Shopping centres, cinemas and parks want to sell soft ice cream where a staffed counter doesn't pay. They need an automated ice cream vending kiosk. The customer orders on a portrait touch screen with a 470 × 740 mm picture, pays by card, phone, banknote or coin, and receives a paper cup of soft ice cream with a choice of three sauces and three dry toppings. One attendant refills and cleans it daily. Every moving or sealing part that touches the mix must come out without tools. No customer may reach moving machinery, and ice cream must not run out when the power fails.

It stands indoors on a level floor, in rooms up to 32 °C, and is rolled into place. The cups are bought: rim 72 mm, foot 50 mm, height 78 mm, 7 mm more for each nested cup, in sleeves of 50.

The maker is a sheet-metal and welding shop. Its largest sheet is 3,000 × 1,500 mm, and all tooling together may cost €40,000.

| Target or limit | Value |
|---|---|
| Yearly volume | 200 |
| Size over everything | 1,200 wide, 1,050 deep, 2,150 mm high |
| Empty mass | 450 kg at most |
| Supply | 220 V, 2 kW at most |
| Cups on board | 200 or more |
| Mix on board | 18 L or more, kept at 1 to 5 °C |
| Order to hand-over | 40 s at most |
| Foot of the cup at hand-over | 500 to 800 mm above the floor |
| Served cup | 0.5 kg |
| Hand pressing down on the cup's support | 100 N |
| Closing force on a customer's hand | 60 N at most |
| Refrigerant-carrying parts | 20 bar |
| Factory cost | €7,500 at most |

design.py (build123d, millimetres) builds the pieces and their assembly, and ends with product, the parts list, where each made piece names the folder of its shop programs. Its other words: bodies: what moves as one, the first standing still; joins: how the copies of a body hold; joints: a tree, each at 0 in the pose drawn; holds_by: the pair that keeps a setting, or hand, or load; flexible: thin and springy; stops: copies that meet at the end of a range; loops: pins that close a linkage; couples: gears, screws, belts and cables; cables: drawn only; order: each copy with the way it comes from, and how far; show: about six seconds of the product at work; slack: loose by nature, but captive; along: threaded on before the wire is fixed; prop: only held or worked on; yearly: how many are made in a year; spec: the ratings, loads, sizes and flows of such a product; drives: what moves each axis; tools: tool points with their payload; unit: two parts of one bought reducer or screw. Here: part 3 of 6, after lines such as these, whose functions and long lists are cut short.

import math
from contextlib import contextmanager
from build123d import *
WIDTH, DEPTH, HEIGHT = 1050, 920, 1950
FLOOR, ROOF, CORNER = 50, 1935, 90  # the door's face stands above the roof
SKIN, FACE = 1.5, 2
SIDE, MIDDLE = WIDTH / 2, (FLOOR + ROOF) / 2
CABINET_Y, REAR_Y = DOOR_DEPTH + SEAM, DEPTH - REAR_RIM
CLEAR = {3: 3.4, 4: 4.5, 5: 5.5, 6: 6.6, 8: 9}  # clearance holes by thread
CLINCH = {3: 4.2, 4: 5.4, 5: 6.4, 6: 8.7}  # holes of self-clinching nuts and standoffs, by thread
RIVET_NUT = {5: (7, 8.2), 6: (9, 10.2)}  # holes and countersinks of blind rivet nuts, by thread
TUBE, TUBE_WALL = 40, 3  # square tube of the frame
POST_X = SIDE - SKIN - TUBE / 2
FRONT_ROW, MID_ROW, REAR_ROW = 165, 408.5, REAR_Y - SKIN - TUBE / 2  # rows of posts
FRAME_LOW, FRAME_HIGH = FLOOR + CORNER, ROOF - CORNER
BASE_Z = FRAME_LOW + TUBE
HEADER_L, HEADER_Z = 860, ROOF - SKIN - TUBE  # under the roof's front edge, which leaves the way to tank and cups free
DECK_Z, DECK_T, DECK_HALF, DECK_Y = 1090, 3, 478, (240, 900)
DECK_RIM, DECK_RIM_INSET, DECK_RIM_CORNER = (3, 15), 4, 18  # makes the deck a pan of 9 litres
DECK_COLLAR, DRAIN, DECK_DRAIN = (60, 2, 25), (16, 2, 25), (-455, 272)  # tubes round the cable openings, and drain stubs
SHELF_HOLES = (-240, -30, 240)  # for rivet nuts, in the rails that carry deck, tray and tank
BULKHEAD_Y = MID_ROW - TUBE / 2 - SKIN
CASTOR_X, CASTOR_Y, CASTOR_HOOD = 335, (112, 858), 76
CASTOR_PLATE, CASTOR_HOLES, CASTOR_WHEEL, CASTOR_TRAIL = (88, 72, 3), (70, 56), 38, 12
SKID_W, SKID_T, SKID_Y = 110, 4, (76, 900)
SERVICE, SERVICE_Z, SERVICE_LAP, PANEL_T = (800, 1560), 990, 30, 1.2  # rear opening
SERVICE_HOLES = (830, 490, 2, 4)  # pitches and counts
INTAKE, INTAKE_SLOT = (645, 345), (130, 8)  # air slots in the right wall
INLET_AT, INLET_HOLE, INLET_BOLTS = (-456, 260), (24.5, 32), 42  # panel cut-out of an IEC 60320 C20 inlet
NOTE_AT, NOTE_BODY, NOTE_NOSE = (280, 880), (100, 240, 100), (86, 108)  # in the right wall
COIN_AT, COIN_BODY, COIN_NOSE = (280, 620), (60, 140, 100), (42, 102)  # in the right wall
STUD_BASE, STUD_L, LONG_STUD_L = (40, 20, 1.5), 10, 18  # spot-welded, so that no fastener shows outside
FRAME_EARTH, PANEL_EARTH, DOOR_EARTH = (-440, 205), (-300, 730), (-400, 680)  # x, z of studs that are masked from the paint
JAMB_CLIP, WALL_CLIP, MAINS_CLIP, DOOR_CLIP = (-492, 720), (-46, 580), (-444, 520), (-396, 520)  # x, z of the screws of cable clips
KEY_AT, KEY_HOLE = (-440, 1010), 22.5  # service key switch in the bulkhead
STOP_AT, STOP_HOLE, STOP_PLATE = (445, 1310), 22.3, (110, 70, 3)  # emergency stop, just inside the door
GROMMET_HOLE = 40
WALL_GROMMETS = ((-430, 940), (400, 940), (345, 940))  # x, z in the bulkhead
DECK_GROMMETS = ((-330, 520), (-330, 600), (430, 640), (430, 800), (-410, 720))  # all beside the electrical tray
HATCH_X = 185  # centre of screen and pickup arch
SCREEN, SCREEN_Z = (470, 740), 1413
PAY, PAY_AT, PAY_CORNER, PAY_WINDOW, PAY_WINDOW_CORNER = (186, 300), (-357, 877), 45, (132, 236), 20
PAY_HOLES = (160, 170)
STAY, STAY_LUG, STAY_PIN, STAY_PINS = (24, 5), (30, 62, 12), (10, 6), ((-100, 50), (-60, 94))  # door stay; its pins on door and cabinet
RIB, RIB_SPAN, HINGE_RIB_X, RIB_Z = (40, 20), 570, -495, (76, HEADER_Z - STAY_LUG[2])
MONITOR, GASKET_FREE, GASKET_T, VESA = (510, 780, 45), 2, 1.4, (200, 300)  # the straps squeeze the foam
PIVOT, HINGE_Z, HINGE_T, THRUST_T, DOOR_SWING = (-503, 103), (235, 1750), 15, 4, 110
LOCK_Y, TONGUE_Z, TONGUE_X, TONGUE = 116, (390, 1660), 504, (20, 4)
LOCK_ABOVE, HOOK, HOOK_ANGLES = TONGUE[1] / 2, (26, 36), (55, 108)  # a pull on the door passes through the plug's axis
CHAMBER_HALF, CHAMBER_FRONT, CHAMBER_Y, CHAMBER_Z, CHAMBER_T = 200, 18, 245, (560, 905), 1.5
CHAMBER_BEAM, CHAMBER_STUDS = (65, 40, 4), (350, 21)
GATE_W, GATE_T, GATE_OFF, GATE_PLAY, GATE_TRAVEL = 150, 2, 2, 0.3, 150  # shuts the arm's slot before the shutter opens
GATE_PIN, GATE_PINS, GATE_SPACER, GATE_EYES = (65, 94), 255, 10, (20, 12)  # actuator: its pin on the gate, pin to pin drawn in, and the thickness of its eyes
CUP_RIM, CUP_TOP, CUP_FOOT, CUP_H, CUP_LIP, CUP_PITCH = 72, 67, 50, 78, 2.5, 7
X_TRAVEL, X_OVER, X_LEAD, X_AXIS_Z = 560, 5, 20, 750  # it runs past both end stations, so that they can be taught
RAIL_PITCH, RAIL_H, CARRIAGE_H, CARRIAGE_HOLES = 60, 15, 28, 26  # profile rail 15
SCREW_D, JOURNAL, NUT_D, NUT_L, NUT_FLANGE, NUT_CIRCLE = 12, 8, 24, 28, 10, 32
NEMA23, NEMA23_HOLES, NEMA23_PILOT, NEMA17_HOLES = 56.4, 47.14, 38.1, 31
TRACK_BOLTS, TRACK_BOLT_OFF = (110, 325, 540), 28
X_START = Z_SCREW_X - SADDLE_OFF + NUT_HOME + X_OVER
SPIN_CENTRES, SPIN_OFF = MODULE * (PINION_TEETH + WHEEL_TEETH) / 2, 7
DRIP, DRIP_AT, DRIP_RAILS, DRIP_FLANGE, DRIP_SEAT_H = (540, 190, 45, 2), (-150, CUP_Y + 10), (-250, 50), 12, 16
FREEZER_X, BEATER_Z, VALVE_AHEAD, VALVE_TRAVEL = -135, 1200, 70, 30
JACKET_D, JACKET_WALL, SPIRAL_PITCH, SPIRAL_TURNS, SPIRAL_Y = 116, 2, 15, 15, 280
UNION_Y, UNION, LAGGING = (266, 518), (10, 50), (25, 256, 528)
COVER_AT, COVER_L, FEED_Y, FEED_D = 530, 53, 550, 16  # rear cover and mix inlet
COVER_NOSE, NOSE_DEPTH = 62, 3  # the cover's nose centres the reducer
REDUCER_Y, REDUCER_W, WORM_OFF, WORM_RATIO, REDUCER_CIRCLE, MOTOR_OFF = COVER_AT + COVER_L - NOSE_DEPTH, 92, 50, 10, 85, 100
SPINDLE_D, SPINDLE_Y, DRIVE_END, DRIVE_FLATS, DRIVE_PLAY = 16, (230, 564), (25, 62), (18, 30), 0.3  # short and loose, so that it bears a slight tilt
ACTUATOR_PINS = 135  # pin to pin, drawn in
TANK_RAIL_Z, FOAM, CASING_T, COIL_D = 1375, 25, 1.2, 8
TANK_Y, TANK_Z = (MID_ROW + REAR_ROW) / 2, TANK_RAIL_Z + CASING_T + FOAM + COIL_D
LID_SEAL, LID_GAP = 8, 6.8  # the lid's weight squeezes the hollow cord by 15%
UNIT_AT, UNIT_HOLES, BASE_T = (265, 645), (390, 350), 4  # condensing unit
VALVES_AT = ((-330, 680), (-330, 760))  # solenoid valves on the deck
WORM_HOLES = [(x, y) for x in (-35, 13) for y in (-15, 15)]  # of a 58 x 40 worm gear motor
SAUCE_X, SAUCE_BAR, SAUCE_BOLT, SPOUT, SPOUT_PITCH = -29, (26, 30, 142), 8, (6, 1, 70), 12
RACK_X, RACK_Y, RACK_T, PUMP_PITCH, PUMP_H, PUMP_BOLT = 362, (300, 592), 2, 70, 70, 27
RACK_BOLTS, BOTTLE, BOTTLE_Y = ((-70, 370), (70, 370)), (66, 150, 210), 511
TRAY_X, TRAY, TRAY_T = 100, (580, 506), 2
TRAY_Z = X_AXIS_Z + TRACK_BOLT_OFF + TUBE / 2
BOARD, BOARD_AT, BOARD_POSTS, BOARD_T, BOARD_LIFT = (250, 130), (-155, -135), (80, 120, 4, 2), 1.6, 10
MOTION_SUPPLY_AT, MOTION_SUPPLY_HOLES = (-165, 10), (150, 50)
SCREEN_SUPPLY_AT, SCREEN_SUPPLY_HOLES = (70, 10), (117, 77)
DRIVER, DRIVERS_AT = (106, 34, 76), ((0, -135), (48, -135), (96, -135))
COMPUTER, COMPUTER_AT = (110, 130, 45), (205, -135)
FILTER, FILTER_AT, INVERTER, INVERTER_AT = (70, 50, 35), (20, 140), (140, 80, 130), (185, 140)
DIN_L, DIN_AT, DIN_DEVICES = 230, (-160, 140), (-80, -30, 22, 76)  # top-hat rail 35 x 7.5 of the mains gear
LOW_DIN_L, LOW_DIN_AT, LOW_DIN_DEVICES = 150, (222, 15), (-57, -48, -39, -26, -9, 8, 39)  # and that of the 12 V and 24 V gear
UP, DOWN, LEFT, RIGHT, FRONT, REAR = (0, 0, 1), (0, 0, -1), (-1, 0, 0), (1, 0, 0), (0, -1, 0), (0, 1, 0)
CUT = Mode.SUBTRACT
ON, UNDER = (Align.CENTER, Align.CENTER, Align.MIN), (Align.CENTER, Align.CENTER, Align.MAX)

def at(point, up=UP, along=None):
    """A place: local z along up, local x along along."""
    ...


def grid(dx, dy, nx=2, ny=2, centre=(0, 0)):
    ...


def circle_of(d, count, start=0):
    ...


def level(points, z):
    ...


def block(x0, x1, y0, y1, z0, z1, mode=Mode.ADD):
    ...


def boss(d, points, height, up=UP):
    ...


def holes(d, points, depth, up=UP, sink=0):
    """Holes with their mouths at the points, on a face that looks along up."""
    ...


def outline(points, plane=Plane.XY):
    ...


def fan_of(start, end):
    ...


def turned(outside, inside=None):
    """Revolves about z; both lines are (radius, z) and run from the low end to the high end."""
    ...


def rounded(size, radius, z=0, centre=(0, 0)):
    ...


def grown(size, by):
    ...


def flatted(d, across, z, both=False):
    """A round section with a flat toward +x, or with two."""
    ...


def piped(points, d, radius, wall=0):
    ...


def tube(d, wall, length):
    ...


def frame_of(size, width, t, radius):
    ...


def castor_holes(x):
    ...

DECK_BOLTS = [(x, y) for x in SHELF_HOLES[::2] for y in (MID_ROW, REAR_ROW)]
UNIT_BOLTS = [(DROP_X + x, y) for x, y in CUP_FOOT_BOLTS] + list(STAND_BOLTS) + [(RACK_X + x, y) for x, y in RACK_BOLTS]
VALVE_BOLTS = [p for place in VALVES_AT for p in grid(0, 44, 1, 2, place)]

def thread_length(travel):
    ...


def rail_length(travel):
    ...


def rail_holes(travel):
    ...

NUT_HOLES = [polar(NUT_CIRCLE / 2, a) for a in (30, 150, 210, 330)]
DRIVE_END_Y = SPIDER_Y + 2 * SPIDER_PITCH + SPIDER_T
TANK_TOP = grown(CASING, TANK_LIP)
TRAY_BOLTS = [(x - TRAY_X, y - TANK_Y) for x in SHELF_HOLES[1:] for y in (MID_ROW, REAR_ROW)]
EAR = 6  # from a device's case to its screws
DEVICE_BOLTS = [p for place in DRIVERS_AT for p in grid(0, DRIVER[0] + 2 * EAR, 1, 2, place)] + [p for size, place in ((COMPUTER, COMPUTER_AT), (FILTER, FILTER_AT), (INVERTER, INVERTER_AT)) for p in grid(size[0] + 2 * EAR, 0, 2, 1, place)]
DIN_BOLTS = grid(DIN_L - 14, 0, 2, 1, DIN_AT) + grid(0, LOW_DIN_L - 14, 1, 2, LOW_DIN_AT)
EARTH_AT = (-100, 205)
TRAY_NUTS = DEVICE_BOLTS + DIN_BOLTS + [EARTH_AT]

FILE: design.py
# ================================================================ bought parts
SOCKET_HEADS = {3: 5.5, 4: 7, 5: 8.5, 6: 10, 8: 13}
BUTTON_HEADS = {3: (5.7, 1.65), 4: (7.6, 2.2), 5: (9.5, 2.75), 6: (10.5, 3.3)}
KEYS = {3: 2, 4: 2.5, 5: 3, 6: 4, 8: 5}
HEXAGONS = {4: 7, 6: 10, 8: 13}


def hexagon(across, z):
    with BuildSketch(Plane.XY.offset(z)) as sketch:
        RegularPolygon(across / 2, 6, major_radius=False)
    return sketch.sketch


def cap_screw(d, length):  # ISO 4762
    with BuildPart() as screw:
        turned([(d / 2, -length), (d / 2, 0), (SOCKET_HEADS[d] / 2, 0), (SOCKET_HEADS[d] / 2, d)])
        extrude(hexagon(KEYS[d] + 0.5, d), -0.55 * d, mode=CUT)
    return screw.part


def button_screw(d, length):  # ISO 7380
    head, high = BUTTON_HEADS[d]
    with BuildPart() as screw:
        turned([(d / 2, -length), (d / 2, 0), (head / 2, 0), (head / 2, 0.2 * high), (0.4 * head, 0.65 * high), (0.25 * head, high)])
        extrude(hexagon(KEYS[d], high), -0.6 * high, mode=CUT)
    return screw.part


def flat_screw(d, length):  # ISO 10642
    with BuildPart() as screw:
        turned([(d / 2, -length), (d / 2, -0.62 * d), (1.12 * d, 0)])
        extrude(hexagon(KEYS[d], 0), -0.45 * d, mode=CUT)
    return screw.part


def hex_screw(d, length):  # ISO 4017
    with BuildPart() as screw:
        Cylinder(d / 2, length, align=UNDER)
        extrude(hexagon(HEXAGONS[d], 0), 2 * d / 3)
    return screw.part


def set_screw(d, length):  # ISO 4026
    with BuildPart() as screw:
        turned([(0.35 * d, -length), (d / 2, 0.15 * d - length), (d / 2, 0)])
        extrude(hexagon(d / 2, 0), -d / 2, mode=CUT)
    return screw.part


def tapping_screw(d, length):
    with BuildPart() as screw:
        turned([(0.1 * d, -length), (d / 2, 0.8 * d - length), (d / 2, 0), (0.95 * d, 0), (0.95 * d, 0.45 * d), (0.6 * d, 0.83 * d)])
    return screw.part


def shoulder_screw(d, length, thread, tail, head, high):  # ISO 7379
    with BuildPart() as screw:
        turned([(thread / 2, -tail), (thread / 2, 0), (d / 2, 0), (d / 2, length), (head / 2, length), (head / 2, length + high)])
        extrude(hexagon(d / 2, length + high), -0.4 * d, mode=CUT)
    return screw.part


def pin(d, z0, z1):
    with BuildPart() as part:
        turned([(d / 2 - 0.3, z0), (d / 2, z0 + 0.3), (d / 2, z1 - 0.3), (d / 2 - 0.3, z1)])
    return part.part


def nut(d, across, high, flange=0):
    with BuildPart() as part:
        extrude(hexagon(across, 0), high)
        if flange:
            Cylinder(flange / 2, 0.8, align=ON)
        holes(d, [(0, 0, high)], high)
    return part.part


def ring(outer, bore, length):
    return tube(outer, (outer - bore) / 2, length)


def o_ring(bore, cord):
    with BuildPart() as part:
        Torus((bore + cord) / 2, cord / 2)
    return part.part


def standoff(d, across, length, stud, deep):
    with BuildPart() as part:
        extrude(hexagon(across, 0), length)
        Cylinder(d / 2, stud, align=UNDER)
        holes(d, [(0, 0, length)], deep)
    return part.part


def weld_stud(length):
    with BuildPart() as stud:
        Box(*STUD_BASE, align=ON)
        Cylinder(2, length, align=ON)
    return stud.part


def clinch_stud(d, length):
    with BuildPart() as stud:
        turned([(d / 2, 0), (d / 2, length - 0.1 * d), (0.4 * d, length)])
    return stud.part


def dowel(d, length):  # ISO 2338
    with BuildPart() as part:
        turned([(0.4 * d, 0), (d / 2, 0.1 * d), (d / 2, length - 0.1 * d), (0.4 * d, length)])
    return part.part


def clinch_nut(d, body, high):
    with BuildPart() as part:
        turned([(CLINCH[d] / 2, -0.9), (CLINCH[d] / 2, 0), (body / 2, 0), (body / 2, high)], [(d / 2, -0.9), (d / 2, high)])
    return part.part


def rivet_nut(d, length, threaded):
    r, head = (size / 2 for size in RIVET_NUT[d])
    with BuildPart() as part:  # as set, but without the fold behind the wall
        turned([(r, -length), (r, r - head), (head, 0)], [(d / 2, -length), (d / 2, threaded - length), (0.8 * r, threaded - length), (0.8 * r, 0)])
    return part.part


def nylon_nut(d, across, metal, high):  # ISO 10511
    with BuildPart() as part:
        extrude(hexagon(across, 0), metal)
        turned([(0.47 * across, metal), (0.4 * across, high)])
        holes(d, [(0, 0, high)], high)
    return part.part


def make_circlip():
    with BuildPart() as ring:  # DIN 471, 8 x 0.8, in its groove
        with BuildSketch():
            with Locations((0, 0.3)):
                Circle(5)
            Rectangle(6.6, 6.6, align=(Align.CENTER, Align.MAX))
            Circle(7, mode=Mode.INTERSECT)
            Circle(3.8, mode=CUT)
            Rectangle(1.8, 8, align=(Align.CENTER, Align.MAX), mode=CUT)
            with Locations((-2.1, -5.3), (2.1, -5.3)):
                Circle(0.6, mode=CUT)
        extrude(amount=0.8)
    return ring.part


CLIP_BAND, CLIP_LEGS, CLIP_REACH = 2.2, 1.8, 6.5  # band with its lining, both legs, and from the bore to the screw


def p_clip(d):
    r = d / 2 + CLIP_BAND
    with BuildPart() as clip:  # band and lining are drawn as one
        block(0, d / 2 + CLIP_REACH + 6, -6, 6, 0, CLIP_LEGS)
        boss(2 * r, [(0, -7.2, r + 0.1)], 14.4, REAR)
        holes(d, [(0, 7.2, r + 0.1)], 14.4, REAR)
        holes(5.3, [(d / 2 + CLIP_REACH, 0, CLIP_LEGS)], CLIP_LEGS)
    return clip.part


def headed(d, length, head, high):
    with BuildPart() as screw:
        turned([(d / 2, -length), (d / 2, 0), (head / 2, 0), (head / 2, high)])
    return screw.part


def make_key_switch():
    with BuildPart() as head:
        turned([(11, -16), (11, 0), (15, 0), (15, 7.5), (13.5, 9)])
        block(-1.5, 1.5, 10, 12.7, -SKIN, 0)
        holes(19.1, [(0, 0, 9)], 7)
    return head.part


def make_service_key():
    with BuildPart() as key:
        boss(19, [(0, 0, 2)], 8)
        block(-1, 1, -4, 4, 10, 22)
        block(-1, 1, -12, 12, 22, 42)
    return key.part


def make_key_contacts():
    with BuildPart() as contacts:  # with the ring nut that holds the switch
        boss(28.6, [(0, 0, -12)], 12 - SKIN)
        block(-15, 15, -17, 17, -20, -12)
        block(-4.9, 4.9, -20, 20, -45, -20)
        holes(22, [(0, 0, -SKIN)], 15)
    return contacts.part

def make_stop_button():
    with BuildPart() as body:
        turned([(11, -13), (11, 0), (14.75, 0), (14.75, 10), (13.5, 11)])
        holes(18.2, [(0, 0, 11)], 12)
    return body.part


def make_stop_button_head():
    with BuildPart() as head:
        turned([(9, 4), (9, 20), (20, 20), (20, 39)])
        fillet(head.edges().group_by(Axis.Z)[-1], 9.5)
    return head.part


def make_stop_button_contacts():
    with BuildPart() as contacts:  # with the ring nut that holds the button
        boss(29, [(0, 0, -19)], 19 - STOP_PLATE[2])
        block(-10, 10, -19, 19, -47, -19)
        holes(22, [(0, 0, 0)], 13.5)
    return contacts.part


def make_lid_seal():
    with BuildPart() as seal:  # the hollow of its D section isn't drawn
        add(frame_of(grown(TANK_TOP, -4), LID_SEAL, LID_SEAL, 24))
        fillet(seal.edges().group_by(Axis.Z)[-1], 0.45 * LID_SEAL)
    return seal.part


def make_breather():
    with BuildPart() as plug:
        turned([(3, -CASING_T - 2), (3.8, -CASING_T), (3.2, -CASING_T), (3.2, 0), (7, 0), (7, 4)], [(1.5, -CASING_T - 2), (1.5, 4)])
    return plug.part


def make_inlet_bush():
    with BuildPart() as bush:  # its flange lies on the rear cover
        turned([(11.25, 0), (11.25, 9), (14, 9), (14, 13)], [(FEED_D / 2 - 0.25, 0), (FEED_D / 2 - 0.25, 13)])
    return bush.part


def grommet(t, hole=GROMMET_HOLE):
    r = hole / 2
    with BuildPart() as part:
        turned([(r - 1, -t - 2.2), (r + 1.5, -t - 0.5), (r + 1.5, -t), (r, -t), (r, 0), (r + 3, 0), (r + 3, 2.2)], [(r - 4, -t - 2.2), (r - 4, 2.2)])  # the tapered lip goes through the hole
    return part.part


def make_castor_fork():
    axle = CASTOR_WHEEL / 2 - FLOOR
    with BuildPart() as fork:
        extrude(rounded(CASTOR_PLATE, 6), -CASTOR_PLATE[2])
        holes(CLEAR[6], level(grid(*CASTOR_HOLES), 0), CASTOR_PLATE[2])
        Cylinder(CASTOR_HOOD / 2, FLOOR - 3, align=UNDER)  # the hood hides the swivel's ball race and most of the wheel
        fillet(fork.edges().group_by(Axis.Z)[0], 5)
        block(-CASTOR_TRAIL - CASTOR_WHEEL / 2 - 1, 30, -15.5, 15.5, -FLOOR, -11, CUT)
        boss(8, [(-CASTOR_TRAIL, -21, axle)], 42, REAR)
    return fork.part


def make_castor_wheel():
    with BuildPart() as wheel:
        Cylinder(CASTOR_WHEEL / 2, 30)
        fillet(wheel.edges().filter_by(GeomType.CIRCLE), 3)
        Cylinder(4.05, 30, mode=CUT)
    return wheel.part


def make_lock_barrel():
    with BuildPart() as barrel:
        extrude(flatted(19, 16, 0, both=True), -20)
        turned([(11.5, 0), (11.5, 1.5), (10.5, 2.5)])
        holes(13.1, [(0, 0, 2.5)], 23)
        holes(15.1, [(0, 0, 2.5)], 1.6)
    return barrel.part


def make_lock_plug():
    with BuildPart() as plug:
        boss(13, [(0, 0, -20.2)], 22.7)
        boss(15, [(0, 0, 1)], 1.5)
        block(-4, 4, -4, 4, -22.2, -20.2)
        block(-1.15, 1.15, -3.9, 3.9, -14, 2.5, CUT)  # keyway
    return plug.part


def make_lock_cam():
    with BuildPart() as cam:  # unlocked: a quarter turn brings the hook down in front of the plug
        with BuildSketch(Plane.XY.offset(-22.2)):
            Circle(HOOK[1])
            Circle(HOOK[0], mode=CUT)
            add(fan_of(*HOOK_ANGLES), mode=Mode.INTERSECT)
            with Locations(Rot(0, 0, HOOK_ANGLES[0]) * Pos(sum(HOOK) / 4, 0)):
                SlotCenterToCenter(sum(HOOK) / 2, HOOK[1] - HOOK[0])
            Circle(8)
            Rectangle(7.96, 7.96, mode=CUT)
        extrude(amount=2)
    return cam.part


def make_mains_inlet():
    with BuildPart() as inlet:
        extrude(rounded(grown(INLET_HOLE, -0.1), 1.5), -28)
        extrude(rounded((INLET_HOLE[0] + 6, INLET_BOLTS + 10), 5), 2.5)
        holes(CLEAR[3], level(grid(0, INLET_BOLTS, 1, 2), 2.5), 2.5)
        extrude(rounded(grown(INLET_HOLE, -2), 3, 2.5), -20, mode=CUT)
    return inlet.part


def insect_screen(width, height):
    with BuildPart() as screen:  # its mesh is drawn coarse
        with BuildSketch():
            Rectangle(width, height)
            with GridLocations((width - 24) / 6, (height - 24) / 6, 6, 6):
                Rectangle((width - 24) / 6 - 1, (height - 24) / 6 - 1, mode=CUT)
        extrude(amount=2)
    return screen.part


def payment_unit(body, nose, slot):
    with BuildPart() as unit:
        Box(*body, align=UNDER)
        Box(body[0], body[1] + 40, 2, align=UNDER)
        extrude(rounded(nose, 3), STUD_BASE[2] + SKIN + 2)
        extrude(rounded(slot, 1, STUD_BASE[2] + SKIN + 2), -20, mode=CUT)
        holes(CLEAR[4], level(grid(0, body[1] + 20, 1, 2), 0), 2)
    return unit.part


def make_monitor():
    with BuildPart() as case:
        Box(*MONITOR, align=UNDER)
        Box(*grown(SCREEN, 7.5), 3, align=UNDER, mode=CUT)
        holes(6, level(grid(*VESA), -MONITOR[2]), 10, DOWN)
    return case.part


def make_payment_terminal():
    with BuildPart() as case:
        Box(*grown(PAY_WINDOW, 9), 16, align=UNDER)
        Box(*grown(PAY_HOLES, 8), 2, align=UNDER)
        Box(*grown(PAY_WINDOW, 4.5), 2.5, align=UNDER, mode=CUT)
        holes(CLEAR[4], level(grid(*PAY_HOLES), 0), 2)
    return case.part


def make_photo_sensor():
    with BuildPart() as sensor:
        Box(14, 32, 11, align=UNDER)
        holes(3, level(grid(0, 24, 1, 2), 0), 7)
        holes(7, [(0, 0, 0)], 0.5)  # lens
    return sensor.part


def make_barrel_sensor():
    with BuildPart() as sensor:  # M8 x 1; the face that senses lies at z = 0
        turned([(3.5, 0), (4, 0.5), (4, 42), (2.5, 45)])
    return sensor.part


def profile_section(length, play):
    w, n, h = 7.5 + play, 5.5 + play, RAIL_H
    half = [(w, -play), (w, 0.45 * h), (n, 0.58 * h), (n, 0.68 * h), (w, 0.8 * h), (w, h + play)]
    with BuildPart() as bar:
        extrude(outline(half + [(-y, z) for y, z in half[::-1]], Plane.YZ), length / 2, both=True)
    return bar.part


def profile_rail(travel):
    with BuildPart() as rail:
        with Locations((thread_length(travel) / 2, 0, 0)):
            add(profile_section(rail_length(travel), 0))
        with Locations(*[(s, 0, RAIL_H) for s in rail_holes(travel)]):
            CounterBoreHole(2.25, 3.75, 5.3)
    return rail.part


def make_carriage():
    with BuildPart() as carriage:
        block(-19.7, 19.7, -17, 17, 4.3, CARRIAGE_H)
        block(-30.7, 30.7, -16.5, 16.5, 4.3, CARRIAGE_H - 1.2)  # end caps
        add(profile_section(62, 0.15), mode=CUT)
        holes(4, level(grid(CARRIAGE_HOLES, CARRIAGE_HOLES), CARRIAGE_H), 5)
    return carriage.part


def ball_screw(travel):
    end, j = thread_length(travel) + 1, JOURNAL / 2
    with BuildPart() as screw:
        turned([(3, -35), (3, -21), (j, -21), (j, 0), (SCREW_D / 2, 0), (SCREW_D / 2, end + 2), (j + 0.004, end + 2), (j + 0.004, end + 9), (3.8, end + 9), (3.8, end + 9.9), (j, end + 9.9), (j, end + 11), (j - 0.5, end + 11.5)])  # the far journal is k5, with a circlip groove
    return screw.part


def make_ball_nut():
    with BuildPart() as part:
        Cylinder(20, NUT_FLANGE, align=UNDER)
        Box(40, 30, NUT_FLANGE, align=UNDER, mode=Mode.INTERSECT)
        Cylinder(NUT_D / 2, NUT_L, align=ON)
        holes(SCREW_D, [(0, 0, NUT_L)], NUT_L + NUT_FLANGE)
        holes(CLEAR[4], level(NUT_HOLES, 0), NUT_FLANGE)
    return part.part


def make_coupling():
    with BuildPart() as coupling:
        turned([(10, -47), (10, -38), (9, -38), (9, -31), (10, -31), (10, -22)], [(4, -47), (4, -35.5), (3, -35.5), (3, -22)])
    return coupling.part


def stepper_case(side, length, corner, pilot):
    with BuildPart() as case:
        Box(side, side, length, align=UNDER)
        chamfer(case.edges().filter_by(Axis.Z), corner)
        Cylinder(pilot / 2, 1.6, align=ON)
        holes(8.1, [(0, 0, 1.6)], 12)
    return case.part


def stepper_23(brake):
    with BuildPart() as motor:
        add(stepper_case(NEMA23, 56, 4, NEMA23_PILOT))
        holes(5.1, level(grid(NEMA23_HOLES, NEMA23_HOLES), 0), 5)
        with Locations(*level(grid(NEMA23_HOLES + 10, NEMA23_HOLES + 10), -5)):  # room for the screws' heads
            Box(19.6, 19.6, 51, align=UNDER, mode=CUT)
        if brake:
            turned([(22, -91), (25, -88), (25, -56)])
    return motor.part


def make_stepper_shaft():
    with BuildPart() as shaft:
        boss(8, [(0, 0, -10)], 16)
        extrude(flatted(8, 7.5, 6), 15)
    return shaft.part


def make_stepper_17():
    with BuildPart() as motor:
        add(stepper_case(42.3, 34, 4.5, 22))
        turned([(17, -56), (19, -54), (19, -34)])  # brake
        holes(3, level(grid(NEMA17_HOLES, NEMA17_HOLES), 0), 4.5)
    return motor.part


def make_lead_nut():
    with BuildPart() as part:
        turned([(5.1, -11.5), (5.1, 0), (11, 0), (11, 3.5)], [(4, -11.5), (4, 3.5)])
        holes(3.5, level(circle_of(16, 4), 3.5), 3.5)
    return part.part


def make_spin_motor():
    with BuildPart() as motor:
        with Locations((0, -SPIN_OFF)):
            Cylinder(18.5, 22, align=UNDER)  # gearbox
            Cylinder(17.25, 53, align=UNDER)
            Cylinder(16, 65.8, align=UNDER)  # encoder
            holes(3, level(circle_of(31, 6, 30), 0), 5)
        Cylinder(6, 6, align=ON)
        holes(6.06, [(0, 0, 6)], 12)
    return motor.part


def make_spin_shaft():
    with BuildPart() as shaft:
        boss(6, [(0, 0, -5.9)], 14.9)
        extrude(flatted(6, 5.5, 9), 12)
    return shaft.part


def make_worm_motor():
    with BuildPart() as motor:
        extrude(rounded((58, 40), 3, centre=(-11, 0)), -33)
        boss(31.5, [(-40, 0, -16.5)], 52, LEFT)
        Cylinder(6.5, 1, align=ON)
        holes(8.1, [(0, 0, 1)], 30)
        holes(4, level(WORM_HOLES, 0), 6)
    return motor.part


def make_worm_shaft():
    with BuildPart() as shaft:
        boss(8, [(0, 0, -28.9)], 31.9)
        extrude(flatted(8, 7, 3), 12)
    return shaft.part


WORM_AT = (0, WORM_OFF, -REDUCER_W / 2)


def make_reducer_case():
    worm = lambda x: [(x, *WORM_AT[1:])]
    with BuildPart() as case:
        extrude(rounded((120, 144), 18, centre=(0, 12)), -REDUCER_W)
        boss(70, worm(50), MOTOR_OFF - 50, RIGHT)
        boss(120, worm(MOTOR_OFF - 10), 10, RIGHT)  # IEC 80 B14 flange
        holes(80, worm(MOTOR_OFF), 3.5, RIGHT)
        holes(32.4, worm(MOTOR_OFF), 50, RIGHT)
        holes(24.4, worm(MOTOR_OFF), MOTOR_OFF + 52, RIGHT)
        holes(CLEAR[6], [(MOTOR_OFF, WORM_AT[1] + y, WORM_AT[2] + z) for y, z in circle_of(100, 4, 45)], 10, RIGHT)
        holes(45.2, [(0, 0, 0)], REDUCER_W - 4)
        holes(COVER_NOSE, [(0, 0, 0)], NOSE_DEPTH + 1)  # centring bore, H7
        holes(76, [(0, 0, 13 - REDUCER_W / 2)], 26)
        holes(8, level(circle_of(REDUCER_CIRCLE, 4, 45), 0), 14)
    return case.part


def make_reducer_wheel():
    mid, end = -REDUCER_W / 2, DRIVE_END_Y + DRIVE_END[1] + 0.8 - REDUCER_Y  # the beater floats until its thrust takes it to this floor
    with BuildPart() as wheel:
        turned([(22.5, 4.2 - REDUCER_W), (22.5, mid - 12.8), (37.5, mid - 12.8), (37.5, mid + 12.8), (22.5, mid + 12.8), (22.5, -NOSE_DEPTH - 3)])
        extrude(flatted(DRIVE_END[0] + DRIVE_PLAY, DRIVE_FLATS[0] + DRIVE_PLAY, 0, both=True), -end, mode=CUT)
    return wheel.part


def make_reducer_worm():
    with BuildPart() as worm:  # in the motor's coordinates
        turned([(16, 3.2), (16, 49.8), (12, 49.8), (12, MOTOR_OFF + 51.8)])
        holes(19, [(0, 0, 3)], 39, DOWN)
        block(-3, 3, 0, 12.2, 3, 42, CUT)
    return worm.part


def make_beater_motor():
    with BuildPart() as motor:
        turned([(70, -237), (78, -229), (78, -175), (69, -175), (69, -60), (75, -60), (75, -42), (60, -42), (60, 0), (40, 0), (40, 3)])
        with BuildSketch(Plane.XY.offset(-175)):  # cooling fins
            with PolarLocations(72.5, 24):
                Rectangle(11, 3)
        extrude(amount=115)
        block(-49, 49, 62, 124, -152, -54)  # terminal box
        holes(6, level(circle_of(100, 4, 45), 0), 12)
        holes(19.2, [(0, 0, 3)], 200)
        holes(70.6, [(0, 0, -79.8)], 70.4)
    return motor.part


def make_beater_motor_shaft():
    with BuildPart() as shaft:
        turned([(9.5, -196), (9.5, -150), (35, -150), (35, -80), (9.5, -80), (9.5, 39), (8.5, 40)])
        block(-3, 3, 0, 12, 5, 35)  # key
    return shaft.part


BOOT_L = 16  # free length


def make_shaft_seal():
    with BuildPart() as seal:  # a boot that turns with the beater and comes out with it; as sold: tight on the shaft, and longer than it sits
        turned([(18, 0), (18, 6), (16.5, 8), (21, 14), (21, BOOT_L)], [(11.8, 0), (11.8, 7), (14, 8.5), (18, 14), (18, BOOT_L)])
    return seal.part


def make_hand_nut():
    with BuildPart() as knob:
        with BuildSketch(Plane.XY.offset(13)) as star:
            Circle(20)
            with PolarLocations(22.4, 7):
                Circle(6, mode=CUT)
            fillet(star.vertices(), 2.4)
        extrude(amount=13)
        Cylinder(7, 13, align=ON)
        holes(8, [(0, 0, 0)], 14, DOWN)
    return knob.part


def make_actuator():
    with BuildPart() as case:
        with BuildSketch(Plane.XY.offset(14)):
            with Locations((-19, 0)):
                SlotCenterToCenter(38, 44)
        extrude(amount=30)
        block(-10, 10, -10, 10, 0, 14)
        boss(20, [(0, -10, 0)], 20, REAR)
        holes(6.4, [(0, 10, 0)], 20, REAR)
        boss(34, [(-38, 0, 44)], 58)  # motor
        boss(33, [(0, 0, 44)], ACTUATOR_PINS - 61)
        holes(20.3, [(0, 0, ACTUATOR_PINS - 17)], ACTUATOR_PINS - 61)
    return case.part


def make_actuator_rod():
    with BuildPart() as rod:
        turned([(10, 44), (10, ACTUATOR_PINS + 8), (8, ACTUATOR_PINS + 10)])
        holes(7, [(0, 10, ACTUATOR_PINS)], 20, REAR)
    return rod.part


def make_gate_actuator():
    with BuildPart() as case:
        with BuildSketch(Plane.XY.offset(14)):
            with Locations((-19, 0)):
                SlotCenterToCenter(38, 36)
        extrude(amount=30)
        block(-9, 9, -GATE_EYES[0] / 2, GATE_EYES[0] / 2, 0, 14)
        boss(18, [(0, -GATE_EYES[0] / 2, 0)], GATE_EYES[0], REAR)
        holes(6.4, [(0, GATE_EYES[0] / 2, 0)], GATE_EYES[0], REAR)
        boss(32, [(-38, 0, 44)], 58)  # motor
        boss(28, [(0, 0, 44)], GATE_PINS - 61)
        holes(20.3, [(0, 0, 54 + GATE_TRAVEL)], 10 + GATE_TRAVEL)
        holes(16.3, [(0, 0, GATE_PINS - 17)], GATE_PINS - 61)
    return case.part


def make_gate_actuator_rod():
    with BuildPart() as rod:
        turned([(10, 44), (10, 54), (8, 54), (8, GATE_PINS + 8)])
        for s in (-1, 1):
            block(-8, 8, s * GATE_EYES[1] / 2, s * 8, GATE_PINS - 10, GATE_PINS + 8, CUT)
        holes(6.4, [(0, 8, GATE_PINS)], 16, REAR)
    return rod.part


def make_detent_pin():
    with BuildPart() as part:
        turned([(2.1, -40), (3, -39), (3, 0), (5, 0), (5, 2), (3, 2), (3, 10)])
        with Locations(Location((0, 0, 19), (90, 0, 0))):
            Torus(11.75, 0.75)
        with Locations((0, 2.05, -33.2)):
            Sphere(1.4)  # the sprung ball
    return part.part


def make_lagging():
    thick, y0, y1 = LAGGING
    with BuildPart() as shell:  # half of a split pipe shell, about its middle
        with Locations((0, 0, (y0 - y1) / 2)):
            add(tube(JACKET_D + 2 * thick, thick, y1 - y0))
        block(-100, 0, -100, 100, -200, 200, CUT)
        holes(UNION[0] + 1, [(0, -100, y - (y0 + y1) / 2) for y in UNION_Y], 50, FRONT)
    return shell.part


def probe(d, length):
    with BuildPart() as part:
        turned([(d / 2, -length), (d / 2, 0), (d, 0), (d, 12)])
    return part.part


def make_solenoid_valve():
    with BuildPart() as valve:
        Box(26, 56, 2, align=ON)
        Box(26, 26, 52, align=ON)
        boss(8, [(-30, 0, 40)], 60, RIGHT)
        boss(36, [(0, 0, 52)], 42)  # coil
        holes(CLEAR[4], level(grid(0, 44, 1, 2), 2), 2)
    return valve.part


def solder_socket(d, low):
    """It goes 8 over the end of a tube, which lies at z = 0."""
    boss(d + 3, [(0, 0, low)], 8 - low)
    holes(d + 0.1, [(0, 0, 8)], 8)


def make_expansion_valve():
    with BuildPart() as valve:  # upside down: z points into the union
        solder_socket(UNION[0], -22)
        boss(10, [(0, 0, -16)], 34, FRONT)
        boss(22, [(0, -34, -40)], 40)
        boss(44, [(0, -34, -50)], 10)  # diaphragm
        boss(8, [(0, -34, -16)], 26, LEFT)  # inlet
    return valve.part


def make_valve_bulb():
    with BuildPart() as bulb:  # with the strap that holds it to the suction tube
        boss(12, [(11, 0, -16)], 40)
        boss(UNION[0] + 2, [(0, 0, -14)], 10)
        holes(UNION[0], [(0, 0, 0)], 16)
    return bulb.part


def make_capillary():
    with BuildPart() as coil:  # its turns are drawn as a ring
        solder_socket(COIL_D, -18)
        with Locations((-30, 0, -50)):
            add(tube(62, 2, 34))
        boss(6.4, [(0, 0, -60)], 12)
    return coil.part


def make_pressure_regulator():
    with BuildPart() as valve:
        solder_socket(COIL_D, -20)
        turned([(8, -110), (10, -108), (10, -62), (14, -60), (14, -22), (5, -18)])
        boss(COIL_D, [(0, 0, -45)], 22, REAR)
    return valve.part


def make_condenser():
    with BuildPart() as frame:  # air enters at -y
        block(-160, 160, -225, 225, 18, 20)
        for s in (-1, 1):
            block(s * 158, s * 160, -225, 225, 0, 20)
            block(s * 158, s * 190, -225, 225, 0, 2)
        holes(8.5, level(grid(*UNIT_HOLES[::-1]), 2), 2)
        block(-150, 150, -217, -137, 20, 310)  # finned coil and the fan's shroud
        with Locations((0, -217, 165)):
            with GridLocations(12, 1, 24, 1):
                Box(8, 120, 280, mode=CUT)
        holes(262, [(0, -137, 165)], 20, REAR)
        boss(76, [(0, -111, 165)], 45, REAR)  # the fan's motor
        block(-7, 7, -111, -108, 20, 165)
        boss(6, [(0, -138, 165)], 30, REAR)
        with Locations(at((0, -137, 165), REAR)):  # finger guard
            add(tube(266, 2, 28))
        with BuildSketch(Plane(at((0, -111, 165), REAR))):
            for r in range(132, 40, -10):
                Circle(r)
                Circle(r - 2, mode=CUT)
            for angle in (45, 135):
                Rectangle(264, 3, angle)
        extrude(amount=2)
    return frame.part


def make_condenser_fan():
    with BuildPart() as fan:
        with PolarLocations(0, 5):
            with Locations(Location((70, 0, 0), (25, 0, 0))):
                Box(104, 50, 1.5)
        Cylinder(24, 22)
        Cylinder(3, 22, mode=CUT)
    return fan.part


def make_compressor():
    with BuildPart() as pot:
        with BuildSketch(Plane((0, 35, 36))):
            SlotOverall(225, 175)
        extrude(amount=210)
        fillet(pot.edges().group_by(Axis.Z)[-1], 40)
        block(-107, 107, -47, 117, 33, 36)
        boss(20, level(grid(193, 143, centre=(0, 35)), 20), 13)  # rubber feet
        block(-31, 31, 115, 148, 138, 194)  # terminal box
        add(piped([(100, 35, 140), (130, 35, 140), (130, 150, 140)], 9.5, 12))  # suction
    return pot.part


def make_accumulator():
    with BuildPart() as bottle:
        boss(60, [(130, 180, 20)], 170)
        fillet(bottle.edges().group_by(Axis.Z)[-1], 15)
        boss(9.5, [(130, 180, 140)], 45, REAR)
    return bottle.part


def make_drier():
    with BuildPart() as line:
        boss(6.4, [(-140, -137, 80)], 362, REAR)
        boss(20, [(-140, -30, 80)], 90, REAR)
    return line.part


def cups(count):
    """Nested paper cups; z = 0 lies under the lowest rim."""
    rims = [p for k in range(count) for p in ((CUP_TOP / 2, k * CUP_PITCH), (CUP_RIM / 2, k * CUP_PITCH), (CUP_RIM / 2, k * CUP_PITCH + CUP_LIP), (CUP_TOP / 2, k * CUP_PITCH + CUP_LIP))]
    top, foot = rims[-1][1], CUP_LIP - CUP_H
    with BuildPart() as stack:
        turned([(CUP_FOOT / 2, foot), *rims[:-1]], [(0, foot), (0, top - CUP_H + 1), (CUP_FOOT / 2 - 0.6, top - CUP_H + 1), (CUP_TOP / 2 - 0.4, top)])
    return stack.part


def make_sauce_pump():
    with BuildPart() as pump:
        extrude(rounded((2 * PUMP_BOLT + 10, 30), 5), 3)
        Cylinder(21, 24, align=ON)
        Cylinder(14, 50, align=UNDER)
        boss(SPOUT[0], [(x, 10, 13) for x in (-10, 10)], 24, REAR)  # hose barbs
        holes(CLEAR[4], level(grid(2 * PUMP_BOLT, 0, 2, 1), 3), 3)
    return pump.part


def make_sauce_bottle():
    with BuildPart() as bottle:
        extrude(rounded(BOTTLE, 10), BOTTLE[2])
        boss(42, [(0, -40, BOTTLE[2])], 18)
        extrude(rounded(grown(BOTTLE, -1.5), 8.5, 1.5), BOTTLE[2] - 3, mode=CUT)
        boss(SPOUT[0], [(0, -40, 5)], BOTTLE[2] + 28)  # dip tube and hose barb
        holes(4, [(0, -40, BOTTLE[2] + 33)], BOTTLE[2] + 28)
        holes(1.5, [(12, -40, BOTTLE[2] + 18)], 20)  # vent
    return bottle.part


def device(size):
    """A cased device with a screw ear at each end and a row of terminals."""
    with BuildPart() as case:
        Box(*size, align=ON)
        Box(size[0] + 4 * EAR, size[1], 2, align=ON)
        holes(CLEAR[4], level(grid(size[0] + 2 * EAR, 0, 2, 1), 2), 2)
        holes(3.6, level(grid(7.5, 0, int(size[0] // 15), 1), size[2]), 5)
    return case.part


def power_supply(size, bolts, thread):
    with BuildPart() as case:
        Box(*size, align=ON)
        block(size[0] / 2 - 17, size[0] / 2, -size[1] / 2, size[1] / 2, 18, size[2], CUT)  # terminals
        holes(4, level(grid(0, 9.5, 1, 7, (size[0] / 2 - 8, 0)), 18), 3)
        holes(thread, level(grid(*bolts), 0), 5, DOWN)
    return case.part


def din_rail(length):
    half = [(13.5, 0), (13.5, 6.5), (17.5, 6.5), (17.5, 7.5), (12.5, 7.5), (12.5, 1)]
    with BuildPart() as rail:
        extrude(outline(half + [(-y, z) for y, z in half[::-1]], Plane.YZ), length / 2, both=True)
        holes(CLEAR[4], level(grid(length - 14, 0, 2, 1), 1), 1)
    return rail.part


def din_device(width, depth, high):
    with BuildPart() as case:
        block(-width / 2, width / 2, -depth / 2, depth / 2, 4, 0.7 * high)
        block(-width / 2, width / 2, -22, 22, 4, high)
        block(-width / 2, width / 2, -15, 15, 4, 7.5, CUT)
        block(-width / 2, width / 2, -17.5, 17.5, 6.5, 7.5, CUT)  # its clip grips the rail's lips
    return case.part


# ================================================================ where the copies stand, what joins them, and in which order they go together
# The screws of freezer, condensing unit, screw axes, arm, hinges and feeders go into metal with thread locker, food grade where they are wetted.
PLACES, BODIES, JOINS, ORDER, CLIPS = {}, {"frame": []}, [], [], {}
BENCHES = [ORDER]
ROWS = (FRONT_ROW, MID_ROW, REAR_ROW)
WALL_X = SIDE - SKIN
HINGE_PLATES = [Pos(*PIVOT, z - THRUST_T - HINGE_T) for z in HINGE_Z]
OVER_THE_RIM = (0, 0, DECK_RIM[1] + 2)
CHAMBER_SEAT = Pos(HATCH_X, FRONT_ROW - (TUBE + CHAMBER_BEAM[0]) / 2, CHAMBER_Z[0] - STUD_BASE[2])


def place(body, name, places):
    """Notes where copies of a piece stand and which body carries them, and gives their names."""
    places, known = places if isinstance(places, list) else [places], PLACES.setdefault(name, [])
    names = [f"{name}-{len(known) + k + 1}" for k in range(len(places))]
    known += places
    BODIES.setdefault(body, []).extend(names)
    return names


def put(names, *path, **turn):
    """A step of assembly; the path leads from the copies' place outward."""
    moves = [Vector(move) for move in path]
    way = {"path": [tuple(m) for m in moves]} if len(moves) > 1 else {"from": tuple(moves[0].normalized()), "travel": moves[0].length} if moves else {}
    BENCHES[-1].append({"put": list(names), **turn, **way})
    return names


def fit(body, name, places, *path):
    return put(place(body, name, places), *path)


def out(frame, z, x=0, y=0):
    """A move along a place's own axes."""
    return (frame * Pos(x, y, z)).position - frame.position


def on(frame, points, up=UP):
    return [frame * at(p, up) for p in points]


def fasten(body, name, places, travel=40, *path):
    """Screws and nuts that all come in along their own axis."""
    return fit(body, name, places, out(places[0], travel), *path)


def join(kind, copies, *others):
    JOINS.extend([copy, other, kind] for copy in copies for group in others for other in group)


def pair(kind, copies, others):
    JOINS.extend([copy, other, kind] for copy, other in zip(copies, others))


@contextmanager
def bench(name, *path, **turn):
    """What is put together aside, and then comes in as one."""
    BENCHES.append([])
    yield
    ORDER.append({"group": name, "steps": BENCHES.pop()})
    put(["@" + name], *path, **turn)


def bearing(size, turning, fixed, frame, way):
    inner, outer = place(turning, f"Bearing {size} inner ring", frame), place(fixed, f"Bearing {size} outer ring", frame)
    put(inner + outer, way)
    return inner, outer


def worm_drive(turning, frame, way, shaft=None):
    motor = "Turret motor" if turning == "turret" else "Worm motor"
    case, shaft = place("frame", motor, frame), place(turning, motor + " shaft", shaft or frame)
    put(case + shaft, way)
    return shaft


def clinch(body, size, places, sheet):
    """Nuts that are pressed into a sheet from its back."""
    join("press", fasten(body, f"Clinch nut M{size}", places, 20), sheet)


def rivet_nuts(body, size, places, tube):
    join("crimp", fasten(body, f"Rivet nut M{size}", places, 20), [tube])


def cable_clip(name, body, d, spot, up, away, *path):
    """A P-clip whose screw stands at the spot, with its tab pointing away from the cables; gives the screw's seat."""
    seat = at(spot, up, away)
    frame = seat * Pos(-d / 2 - CLIP_REACH, 0)
    fit(body, f"Cable clip {d}", frame, out(frame, 20), *path)
    CLIPS[name] = (frame * Pos(0, 0, d / 2 + CLIP_BAND + 0.1)).position
    return [seat * Pos(0, 0, CLIP_LEGS)]


def earth(body, stud):
    fit(body, "Earth terminal", stud * Pos(0, 0, STUD_BASE[2]), out(stud, 20))
    fasten(body, "Flange nut M4", [stud * Pos(0, 0, STUD_BASE[2] + 1)], 20)


def barrel_sensor(body, frame, seat, kind="Proximity sensor"):
    """Screwed in until its face lies at the frame, and locked by a nut at the seat."""
    fasten(body, kind, [frame], 60)
    fasten(body, "Thin nut M8x1", [frame * Pos(0, 0, seat)], 50)


def photo_sensor(body, frame, t):
    fit(body, "Photo sensor", frame, out(frame, -20))
    fasten(body, "Button screw M3x6", on(frame, level(grid(0, 24, 1, 2), t)), 10)


def front(spot, y):
    return at((spot[0], y, spot[1]), FRONT)


def unit_studs(y, z, body):
    return [(WALL_X, y, z + s * (body[1] + 20) / 2) for s in (-1, 1)]

def cabinet():
    """MIG welded; the skins are stitched to the frame and their seams are ground flush."""
    low, high = FRAME_LOW + TUBE / 2, FRAME_HIGH - TUBE / 2
    kinds = {
        "Cross rail": [(y, low) for y in ROWS] + [(REAR_ROW, high)],
        "Shelf rail": [(REAR_ROW, TRAY_Z - TUBE / 2)] + [(y, top - TUBE / 2) for top in (DECK_Z - DECK_T, TANK_RAIL_Z) for y in ROWS[1:]],
        "Track rail": [(MID_ROW, X_AXIS_Z + u) for u in (-TRACK_BOLT_OFF, TRACK_BOLT_OFF)],
    }
    left = fit("frame", "Post", [Pos(-POST_X, y, MIDDLE) for y in ROWS])
    rails = {name: fit("frame", name, [at((0, y, z), RIGHT) for y, z in spots], (60, 0, 0)) for name, spots in kinds.items()}
    for name, spots in kinds.items():
        for rail, (y, z) in zip(rails[name], spots):
            columns = {TRAY_Z: SHELF_HOLES[1:], DECK_Z - DECK_T: SHELF_HOLES[::2], TANK_RAIL_Z: SHELF_HOLES[:2]}.get(z + TUBE / 2)
            if columns:
                rivet_nuts("frame", 6, [Pos(x, y, z + TUBE / 2) for x in columns], rail)
            if name == "Track rail":
                rivet_nuts("frame", 6, [at((X_START - s, y - TUBE / 2, z), FRONT) for s in TRACK_BOLTS], rail)
    bulkhead = fit("frame", "Bulkhead", at((0, BULKHEAD_Y + SKIN, 0), FRONT), (1100, 0, 0))
    right = fit("frame", "Post", [Pos(POST_X, y, MIDDLE) for y in ROWS], (60, 0, 0))
    for name, spots in kinds.items():
        for rail, (y, _) in zip(rails[name], spots):
            join("weld", [rail], [left[ROWS.index(y)], right[ROWS.index(y)]])
    floor_rails, front_bay = rails["Cross rail"][:3], (FRONT_ROW + MID_ROW) / 2
    short = fit("frame", "Short rail", [at((s * POST_X, front_bay, high), REAR) for s in (-1, 1)], (0, 0, 60))
    long = fit("frame", "Side rail", [at((s * POST_X, TANK_Y, high), REAR) for s in (-1, 1)], (0, 0, 60))
    for k, posts in enumerate((left, right)):
        join("weld", [short[k]], posts[:2])
        join("weld", [long[k]], posts[1:])
    bearers = fit("frame", "Short rail", [at((x, front_bay, low), REAR) for x in DRIP_RAILS], (0, 0, -60))
    join("weld", bearers, floor_rails[:2])
    join("weld", fit("frame", "Tray seat", Pos(*DRIP_AT, BASE_Z), (0, 0, 60)), floor_rails[:1], bearers)
    join("weld", fit("frame", "Chamber beam", CHAMBER_SEAT, (0, -100, 0)) + fit("frame", "Stop plate", front(STOP_AT, FRONT_ROW - TUBE / 2), (0, -100, 0)), right[:1])
    skids = []
    for side, x in (("left", -CASTOR_X), ("right", CASTOR_X)):
        with bench(side + " skid", (0, 0, -60)):
            skids += fit("frame", "Skid", Pos(x, 0, FLOOR + SKIN))
            clinch("frame", 6, on(Pos(), level(castor_holes(x), FLOOR + SKIN + SKID_T)), skids[-1:])
    join("weld", skids, floor_rails)
    with bench("base plate", (0, 0, 60), (0, 600, 0)):
        base = fit("frame", "Base plate", Pos(*UNIT_AT, BASE_Z))
        join("weld", base, floor_rails[1:], fasten("frame", "Weld nut M8", on(Pos(*UNIT_AT, BASE_Z), level(grid(*UNIT_HOLES), 0), DOWN)))
    join("weld", fit("frame", "Air baffle", Pos(), (60, 0, 0)), right[1:])
    join("weld", bulkhead, [left[1], right[1]], rails["Track rail"], rails["Shelf rail"][1:2])
    shells = fit("frame", "Left shell", Pos(0, 0, MIDDLE), (-600, 0, 0)) + fit("frame", "Right shell", Pos(0, 0, MIDDLE), (600, 0, 0))
    for shell, posts, skid in zip(shells, (left, right), skids):
        join("weld", [shell], posts, [skid])
    join("weld", shells[:1], shells[1:])
    hinges = fit("frame", "Hinge plate", HINGE_PLATES, (0, -100, 0))
    join("weld", hinges, left[:1], shells[:1])
    header = fit("frame", "Header", at((0, CABINET_Y + FACE + TUBE / 2, HEADER_Z + TUBE / 2), RIGHT), (0, -60, 0))
    join("weld", header, shells, fit("frame", "Stay lug", at((*STAY_PINS[1], RIB_Z[1]), UP, REAR), (0, -60, 0)))
    join("weld", fit("frame", "Jamb", at((0, CABINET_Y + FACE, MIDDLE), FRONT), (0, -40, 0)), shells, header)
    with bench("rear wall", (0, 40, 0)):
        wall = fit("frame", "Rear wall", at((0, REAR_Y, MIDDLE), FRONT))
        clinch("frame", 5, on(front((0, SERVICE_Z), REAR_Y - SKIN), level(grid(*SERVICE_HOLES), 0)), wall)
        join("weld", wall, fasten("frame", "Weld stud", [front(spot, REAR_Y - SKIN) for spot in (FRAME_EARTH, MAINS_CLIP)]))
    join("weld", wall, shells, [left[2], right[2]])
    studs = unit_studs(*NOTE_AT, NOTE_BODY) + unit_studs(*COIN_AT, COIN_BODY)
    join("weld", shells[1:], fasten("frame", "Weld stud", on(Pos(), studs, LEFT)))
    pair("press", fasten("frame", "Hinge pivot", HINGE_PLATES, 60), hinges)
    join("glue", fit("frame", "Rear rim", at((0, DEPTH, MIDDLE), FRONT), (0, 30, 0)), wall)
    earth("frame", front(FRAME_EARTH, REAR_Y - SKIN))
    fasten("frame", "Nylon nut M4", cable_clip("mains", "frame", 10, (MAINS_CLIP[0], REAR_Y - SKIN - STUD_BASE[2], MAINS_CLIP[1]), FRONT, RIGHT, (100, 0, 0), (0, 100, 0)))
    spots = [(s * CASTOR_X, y) for s in (-1, 1) for y in CASTOR_Y]
    for x, y in spots:
        put(place("frame", "Castor fork", Pos(x, y, FLOOR)) + place("frame", "Castor wheel", at((x - CASTOR_TRAIL, y, CASTOR_WHEEL / 2), REAR)), (0, 0, -30))
    fasten("frame", "Screw M6x14", on(Pos(), [p for s in (-1, 1) for p in level(castor_holes(s * CASTOR_X), FLOOR - CASTOR_PLATE[2])], DOWN))
    for k, z in enumerate(TONGUE_Z):
        lock = at((SIDE, LOCK_Y, z + LOCK_ABOVE), RIGHT)
        plug = put(place("frame", "Lock barrel", lock) + place(f"lock {k + 1}", "Lock plug", lock), (40, 0, 0))[1:]
        fasten("frame", "Lock nut", [at((WALL_X, LOCK_Y, z + LOCK_ABOVE), LEFT)])
        join("press", fit(f"lock {k + 1}", "Lock cam", lock, (-60, 0, 0)), plug)  # the lock's own screw holds the cam on its square
    inlet = at((INLET_AT[0], REAR_Y, INLET_AT[1]), REAR)
    fit("frame", "Mains inlet", inlet, (0, 50, 0))
    fasten("frame", "Tapping screw 2.9x9.5", on(inlet, level(grid(0, INLET_BOLTS, 1, 2), 2.5)))
    join("magnet", fit("frame", "Side insect screen", at((WALL_X, INTAKE[0], INTAKE[1] + 20), LEFT), (0, 0, 330), (-60, 0, 0)), shells[1:])
    fit("frame", "Coin acceptor", at((WALL_X - STUD_BASE[2], *COIN_AT), RIGHT), (-80, 0, 0), (0, 0, 40), (0, -400, 0))
    fit("frame", "Note acceptor", at((WALL_X - STUD_BASE[2], *NOTE_AT), RIGHT), (-80, 0, 0), (0, -400, 0))
    fasten("frame", "Flange nut M4", on(Pos(-STUD_BASE[2] - 2, 0, 0), studs, LEFT))
    fit("frame", "Bulkhead grommet", [at((x, BULKHEAD_Y, z), FRONT) for x, z in WALL_GROMMETS], (0, -30, 0))
    join("glue", fit("frame", "Reed switch", at((POST_X, CABINET_Y, MIDDLE), FRONT), (0, -30, 0)), ["Jamb-1"])
    key = front(KEY_AT, BULKHEAD_Y)
    put(place("frame", "Key switch", key) + place("frame", "Service key", key), (0, -40, 0))
    fit("frame", "Key switch contacts", key, (0, 40, 0), (100, 0, 0), (0, 560, 0))
    button = front(STOP_AT, FRONT_ROW - TUBE / 2 - STOP_PLATE[2])
    put(place("frame", "Stop button", button) + place("frame", "Stop button head", button), (0, -40, 0))
    fit("frame", "Stop button contacts", button, (0, 30, 0), (-80, 0, 0), (0, -200, 0))
    for name, (x, z), y, away in (("jamb", JAMB_CLIP, CABINET_Y, LEFT), ("bulkhead", WALL_CLIP, BULKHEAD_Y, RIGHT)):
        fasten("frame", "Tapping screw 4.2x9.5", cable_clip(name, "frame", 16, (x, y, z), FRONT, away))


def condensing_unit():
    unit = at((*UNIT_AT, BASE_Z + BASE_T), UP, REAR)
    parts = [place("frame", name, unit)[0] for name in ("Condenser", "Compressor", "Filter drier", "Suction accumulator")]
    put(parts + place("fan", "Condenser fan", unit * at((0, -127, 165), REAR)), (-110, 0, 0), (0, 0, 40), (0, 560, 0))
    fasten("frame", "Screw M8x16", on(Pos(*UNIT_AT, BASE_Z + BASE_T + 2), level(grid(*UNIT_HOLES), 0)), 400, (-80, 0, 0))


def switchgear(name, frame, length, spots, devices):
    with bench("loaded " + name, (0, 0, 100)):
        rail = fit("frame", name, frame)
        for device_name, x in zip(devices, spots):
            join("clamp", fit("frame", device_name, frame * Pos(x, 0), out(frame, 0, x=length)), rail)


def electrical_tray():
    tray = Pos(TRAY_X, TANK_Y, TRAY_Z)
    top = tray * Pos(0, 0, TRAY_T)
    with bench("electrical tray", (0, 0, 8), (0, 560, 0)):
        sheet, posts = fit("frame", "Electrical tray", tray), grid(*BOARD_POSTS, centre=BOARD_AT)
        clinch("frame", 4, on(tray, level(TRAY_NUTS, 0), DOWN), sheet)
        join("press", fit("frame", "Clinch standoff", on(tray, level(posts, 0)), (0, 0, -20)), sheet)
        for name, spot, bolts, screw in (("Motion supply", MOTION_SUPPLY_AT, MOTION_SUPPLY_HOLES, "Screw M4x6"), ("Screen supply", SCREEN_SUPPLY_AT, SCREEN_SUPPLY_HOLES, "Screw M3x5")):
            fit("frame", name, top * Pos(*spot), (0, 0, 50))
            fasten("frame", screw, on(tray, level(grid(*bolts, centre=spot), 0), DOWN))
        for name, spot in zip(("Stepper driver", "Stepper driver", "Shutter driver"), DRIVERS_AT):
            fit("frame", name, top * Pos(*spot) * Rot(0, 0, 90), (0, 0, 90))
        for name, spot in (("Computer", COMPUTER_AT), ("Mains filter", FILTER_AT), ("Inverter", INVERTER_AT)):
            fit("frame", name, top * Pos(*spot), (0, 0, 140))
        fasten("frame", "Screw M4x8", on(top, level(DEVICE_BOLTS, 2)), 140)
        switchgear("DIN rail", top * Pos(*DIN_AT), DIN_L, DIN_DEVICES, ("Breaker", "Contactor", "Contactor", "Terminal row"))
        switchgear("Short DIN rail", top * at((*LOW_DIN_AT, 0), UP, REAR), LOW_DIN_L, LOW_DIN_DEVICES, ("Fuse terminal", "Fuse terminal", "Small fuse terminal", "Relay", "Relay", "Relay", "Buffer module"))
        fasten("frame", "Screw M4x6", on(top, level(DIN_BOLTS, 1)), 100)
        fit("frame", "Earth terminal", top * Pos(*EARTH_AT), (0, 0, 20))
        fasten("frame", "Screw M4x6", [top * Pos(*EARTH_AT, 1)])
        fit("frame", "IO board", top * Pos(*BOARD_AT, BOARD_LIFT), (0, 0, 80))
        fasten("frame", "Screw M3x6", on(top, level(posts, BOARD_LIFT + BOARD_T)))
    fasten("frame", "Screw M6x16", on(top, level(TRAY_BOLTS, 0)), 160)


def deck():
    with bench("deck", (0, 0, 8), (0, -900, 0)):
        sheet = fit("frame", "Deck", Pos(0, 0, DECK_Z - DECK_T))
        join("weld", sheet, fit("frame", "Deck rim", Pos(0, sum(DECK_Y) / 2, DECK_Z), (0, 0, 30)), fit("frame", "Deck collar", [Pos(*spot, DECK_Z) for spot in DECK_GROMMETS], (0, 0, 30)))  # watertight
        join("weld", sheet, fit("frame", "Drain stub", Pos(*DECK_DRAIN, DECK_Z - DRAIN[2]), (0, 0, -30)))
        for size, spots in ((6, UNIT_BOLTS), (4, VALVE_BOLTS)):
            clinch("frame", size, on(Pos(), level(spots, DECK_Z - DECK_T), DOWN), sheet)
        fit("frame", "Deck grommet", [Pos(*spot, DECK_Z) for spot in DECK_GROMMETS], (0, 0, 40))
        fit("frame", "Solenoid valve", [Pos(*spot, DECK_Z) for spot in VALVES_AT], (0, 0, 80))
        fasten("frame", "Screw M4x8", on(Pos(), level(VALVE_BOLTS, DECK_Z + 2)), 15)
    fasten("frame", "Screw M6x16", on(Pos(), level(DECK_BOLTS, DECK_Z)))


def aft(y):
    """A place on the beater's axis that looks to the rear."""
    return at((FREEZER_X, y, BEATER_Z), REAR)


def fore(y):
    return at((FREEZER_X, y, BEATER_Z), FRONT)


BEATER_MOTOR = at((FREEZER_X + MOTOR_OFF, REDUCER_Y + REDUCER_W / 2, BEATER_Z + WORM_OFF), LEFT, UP)
UNION_TOP = BEATER_Z + JACKET_D / 2 - JACKET_WALL + UNION[1]
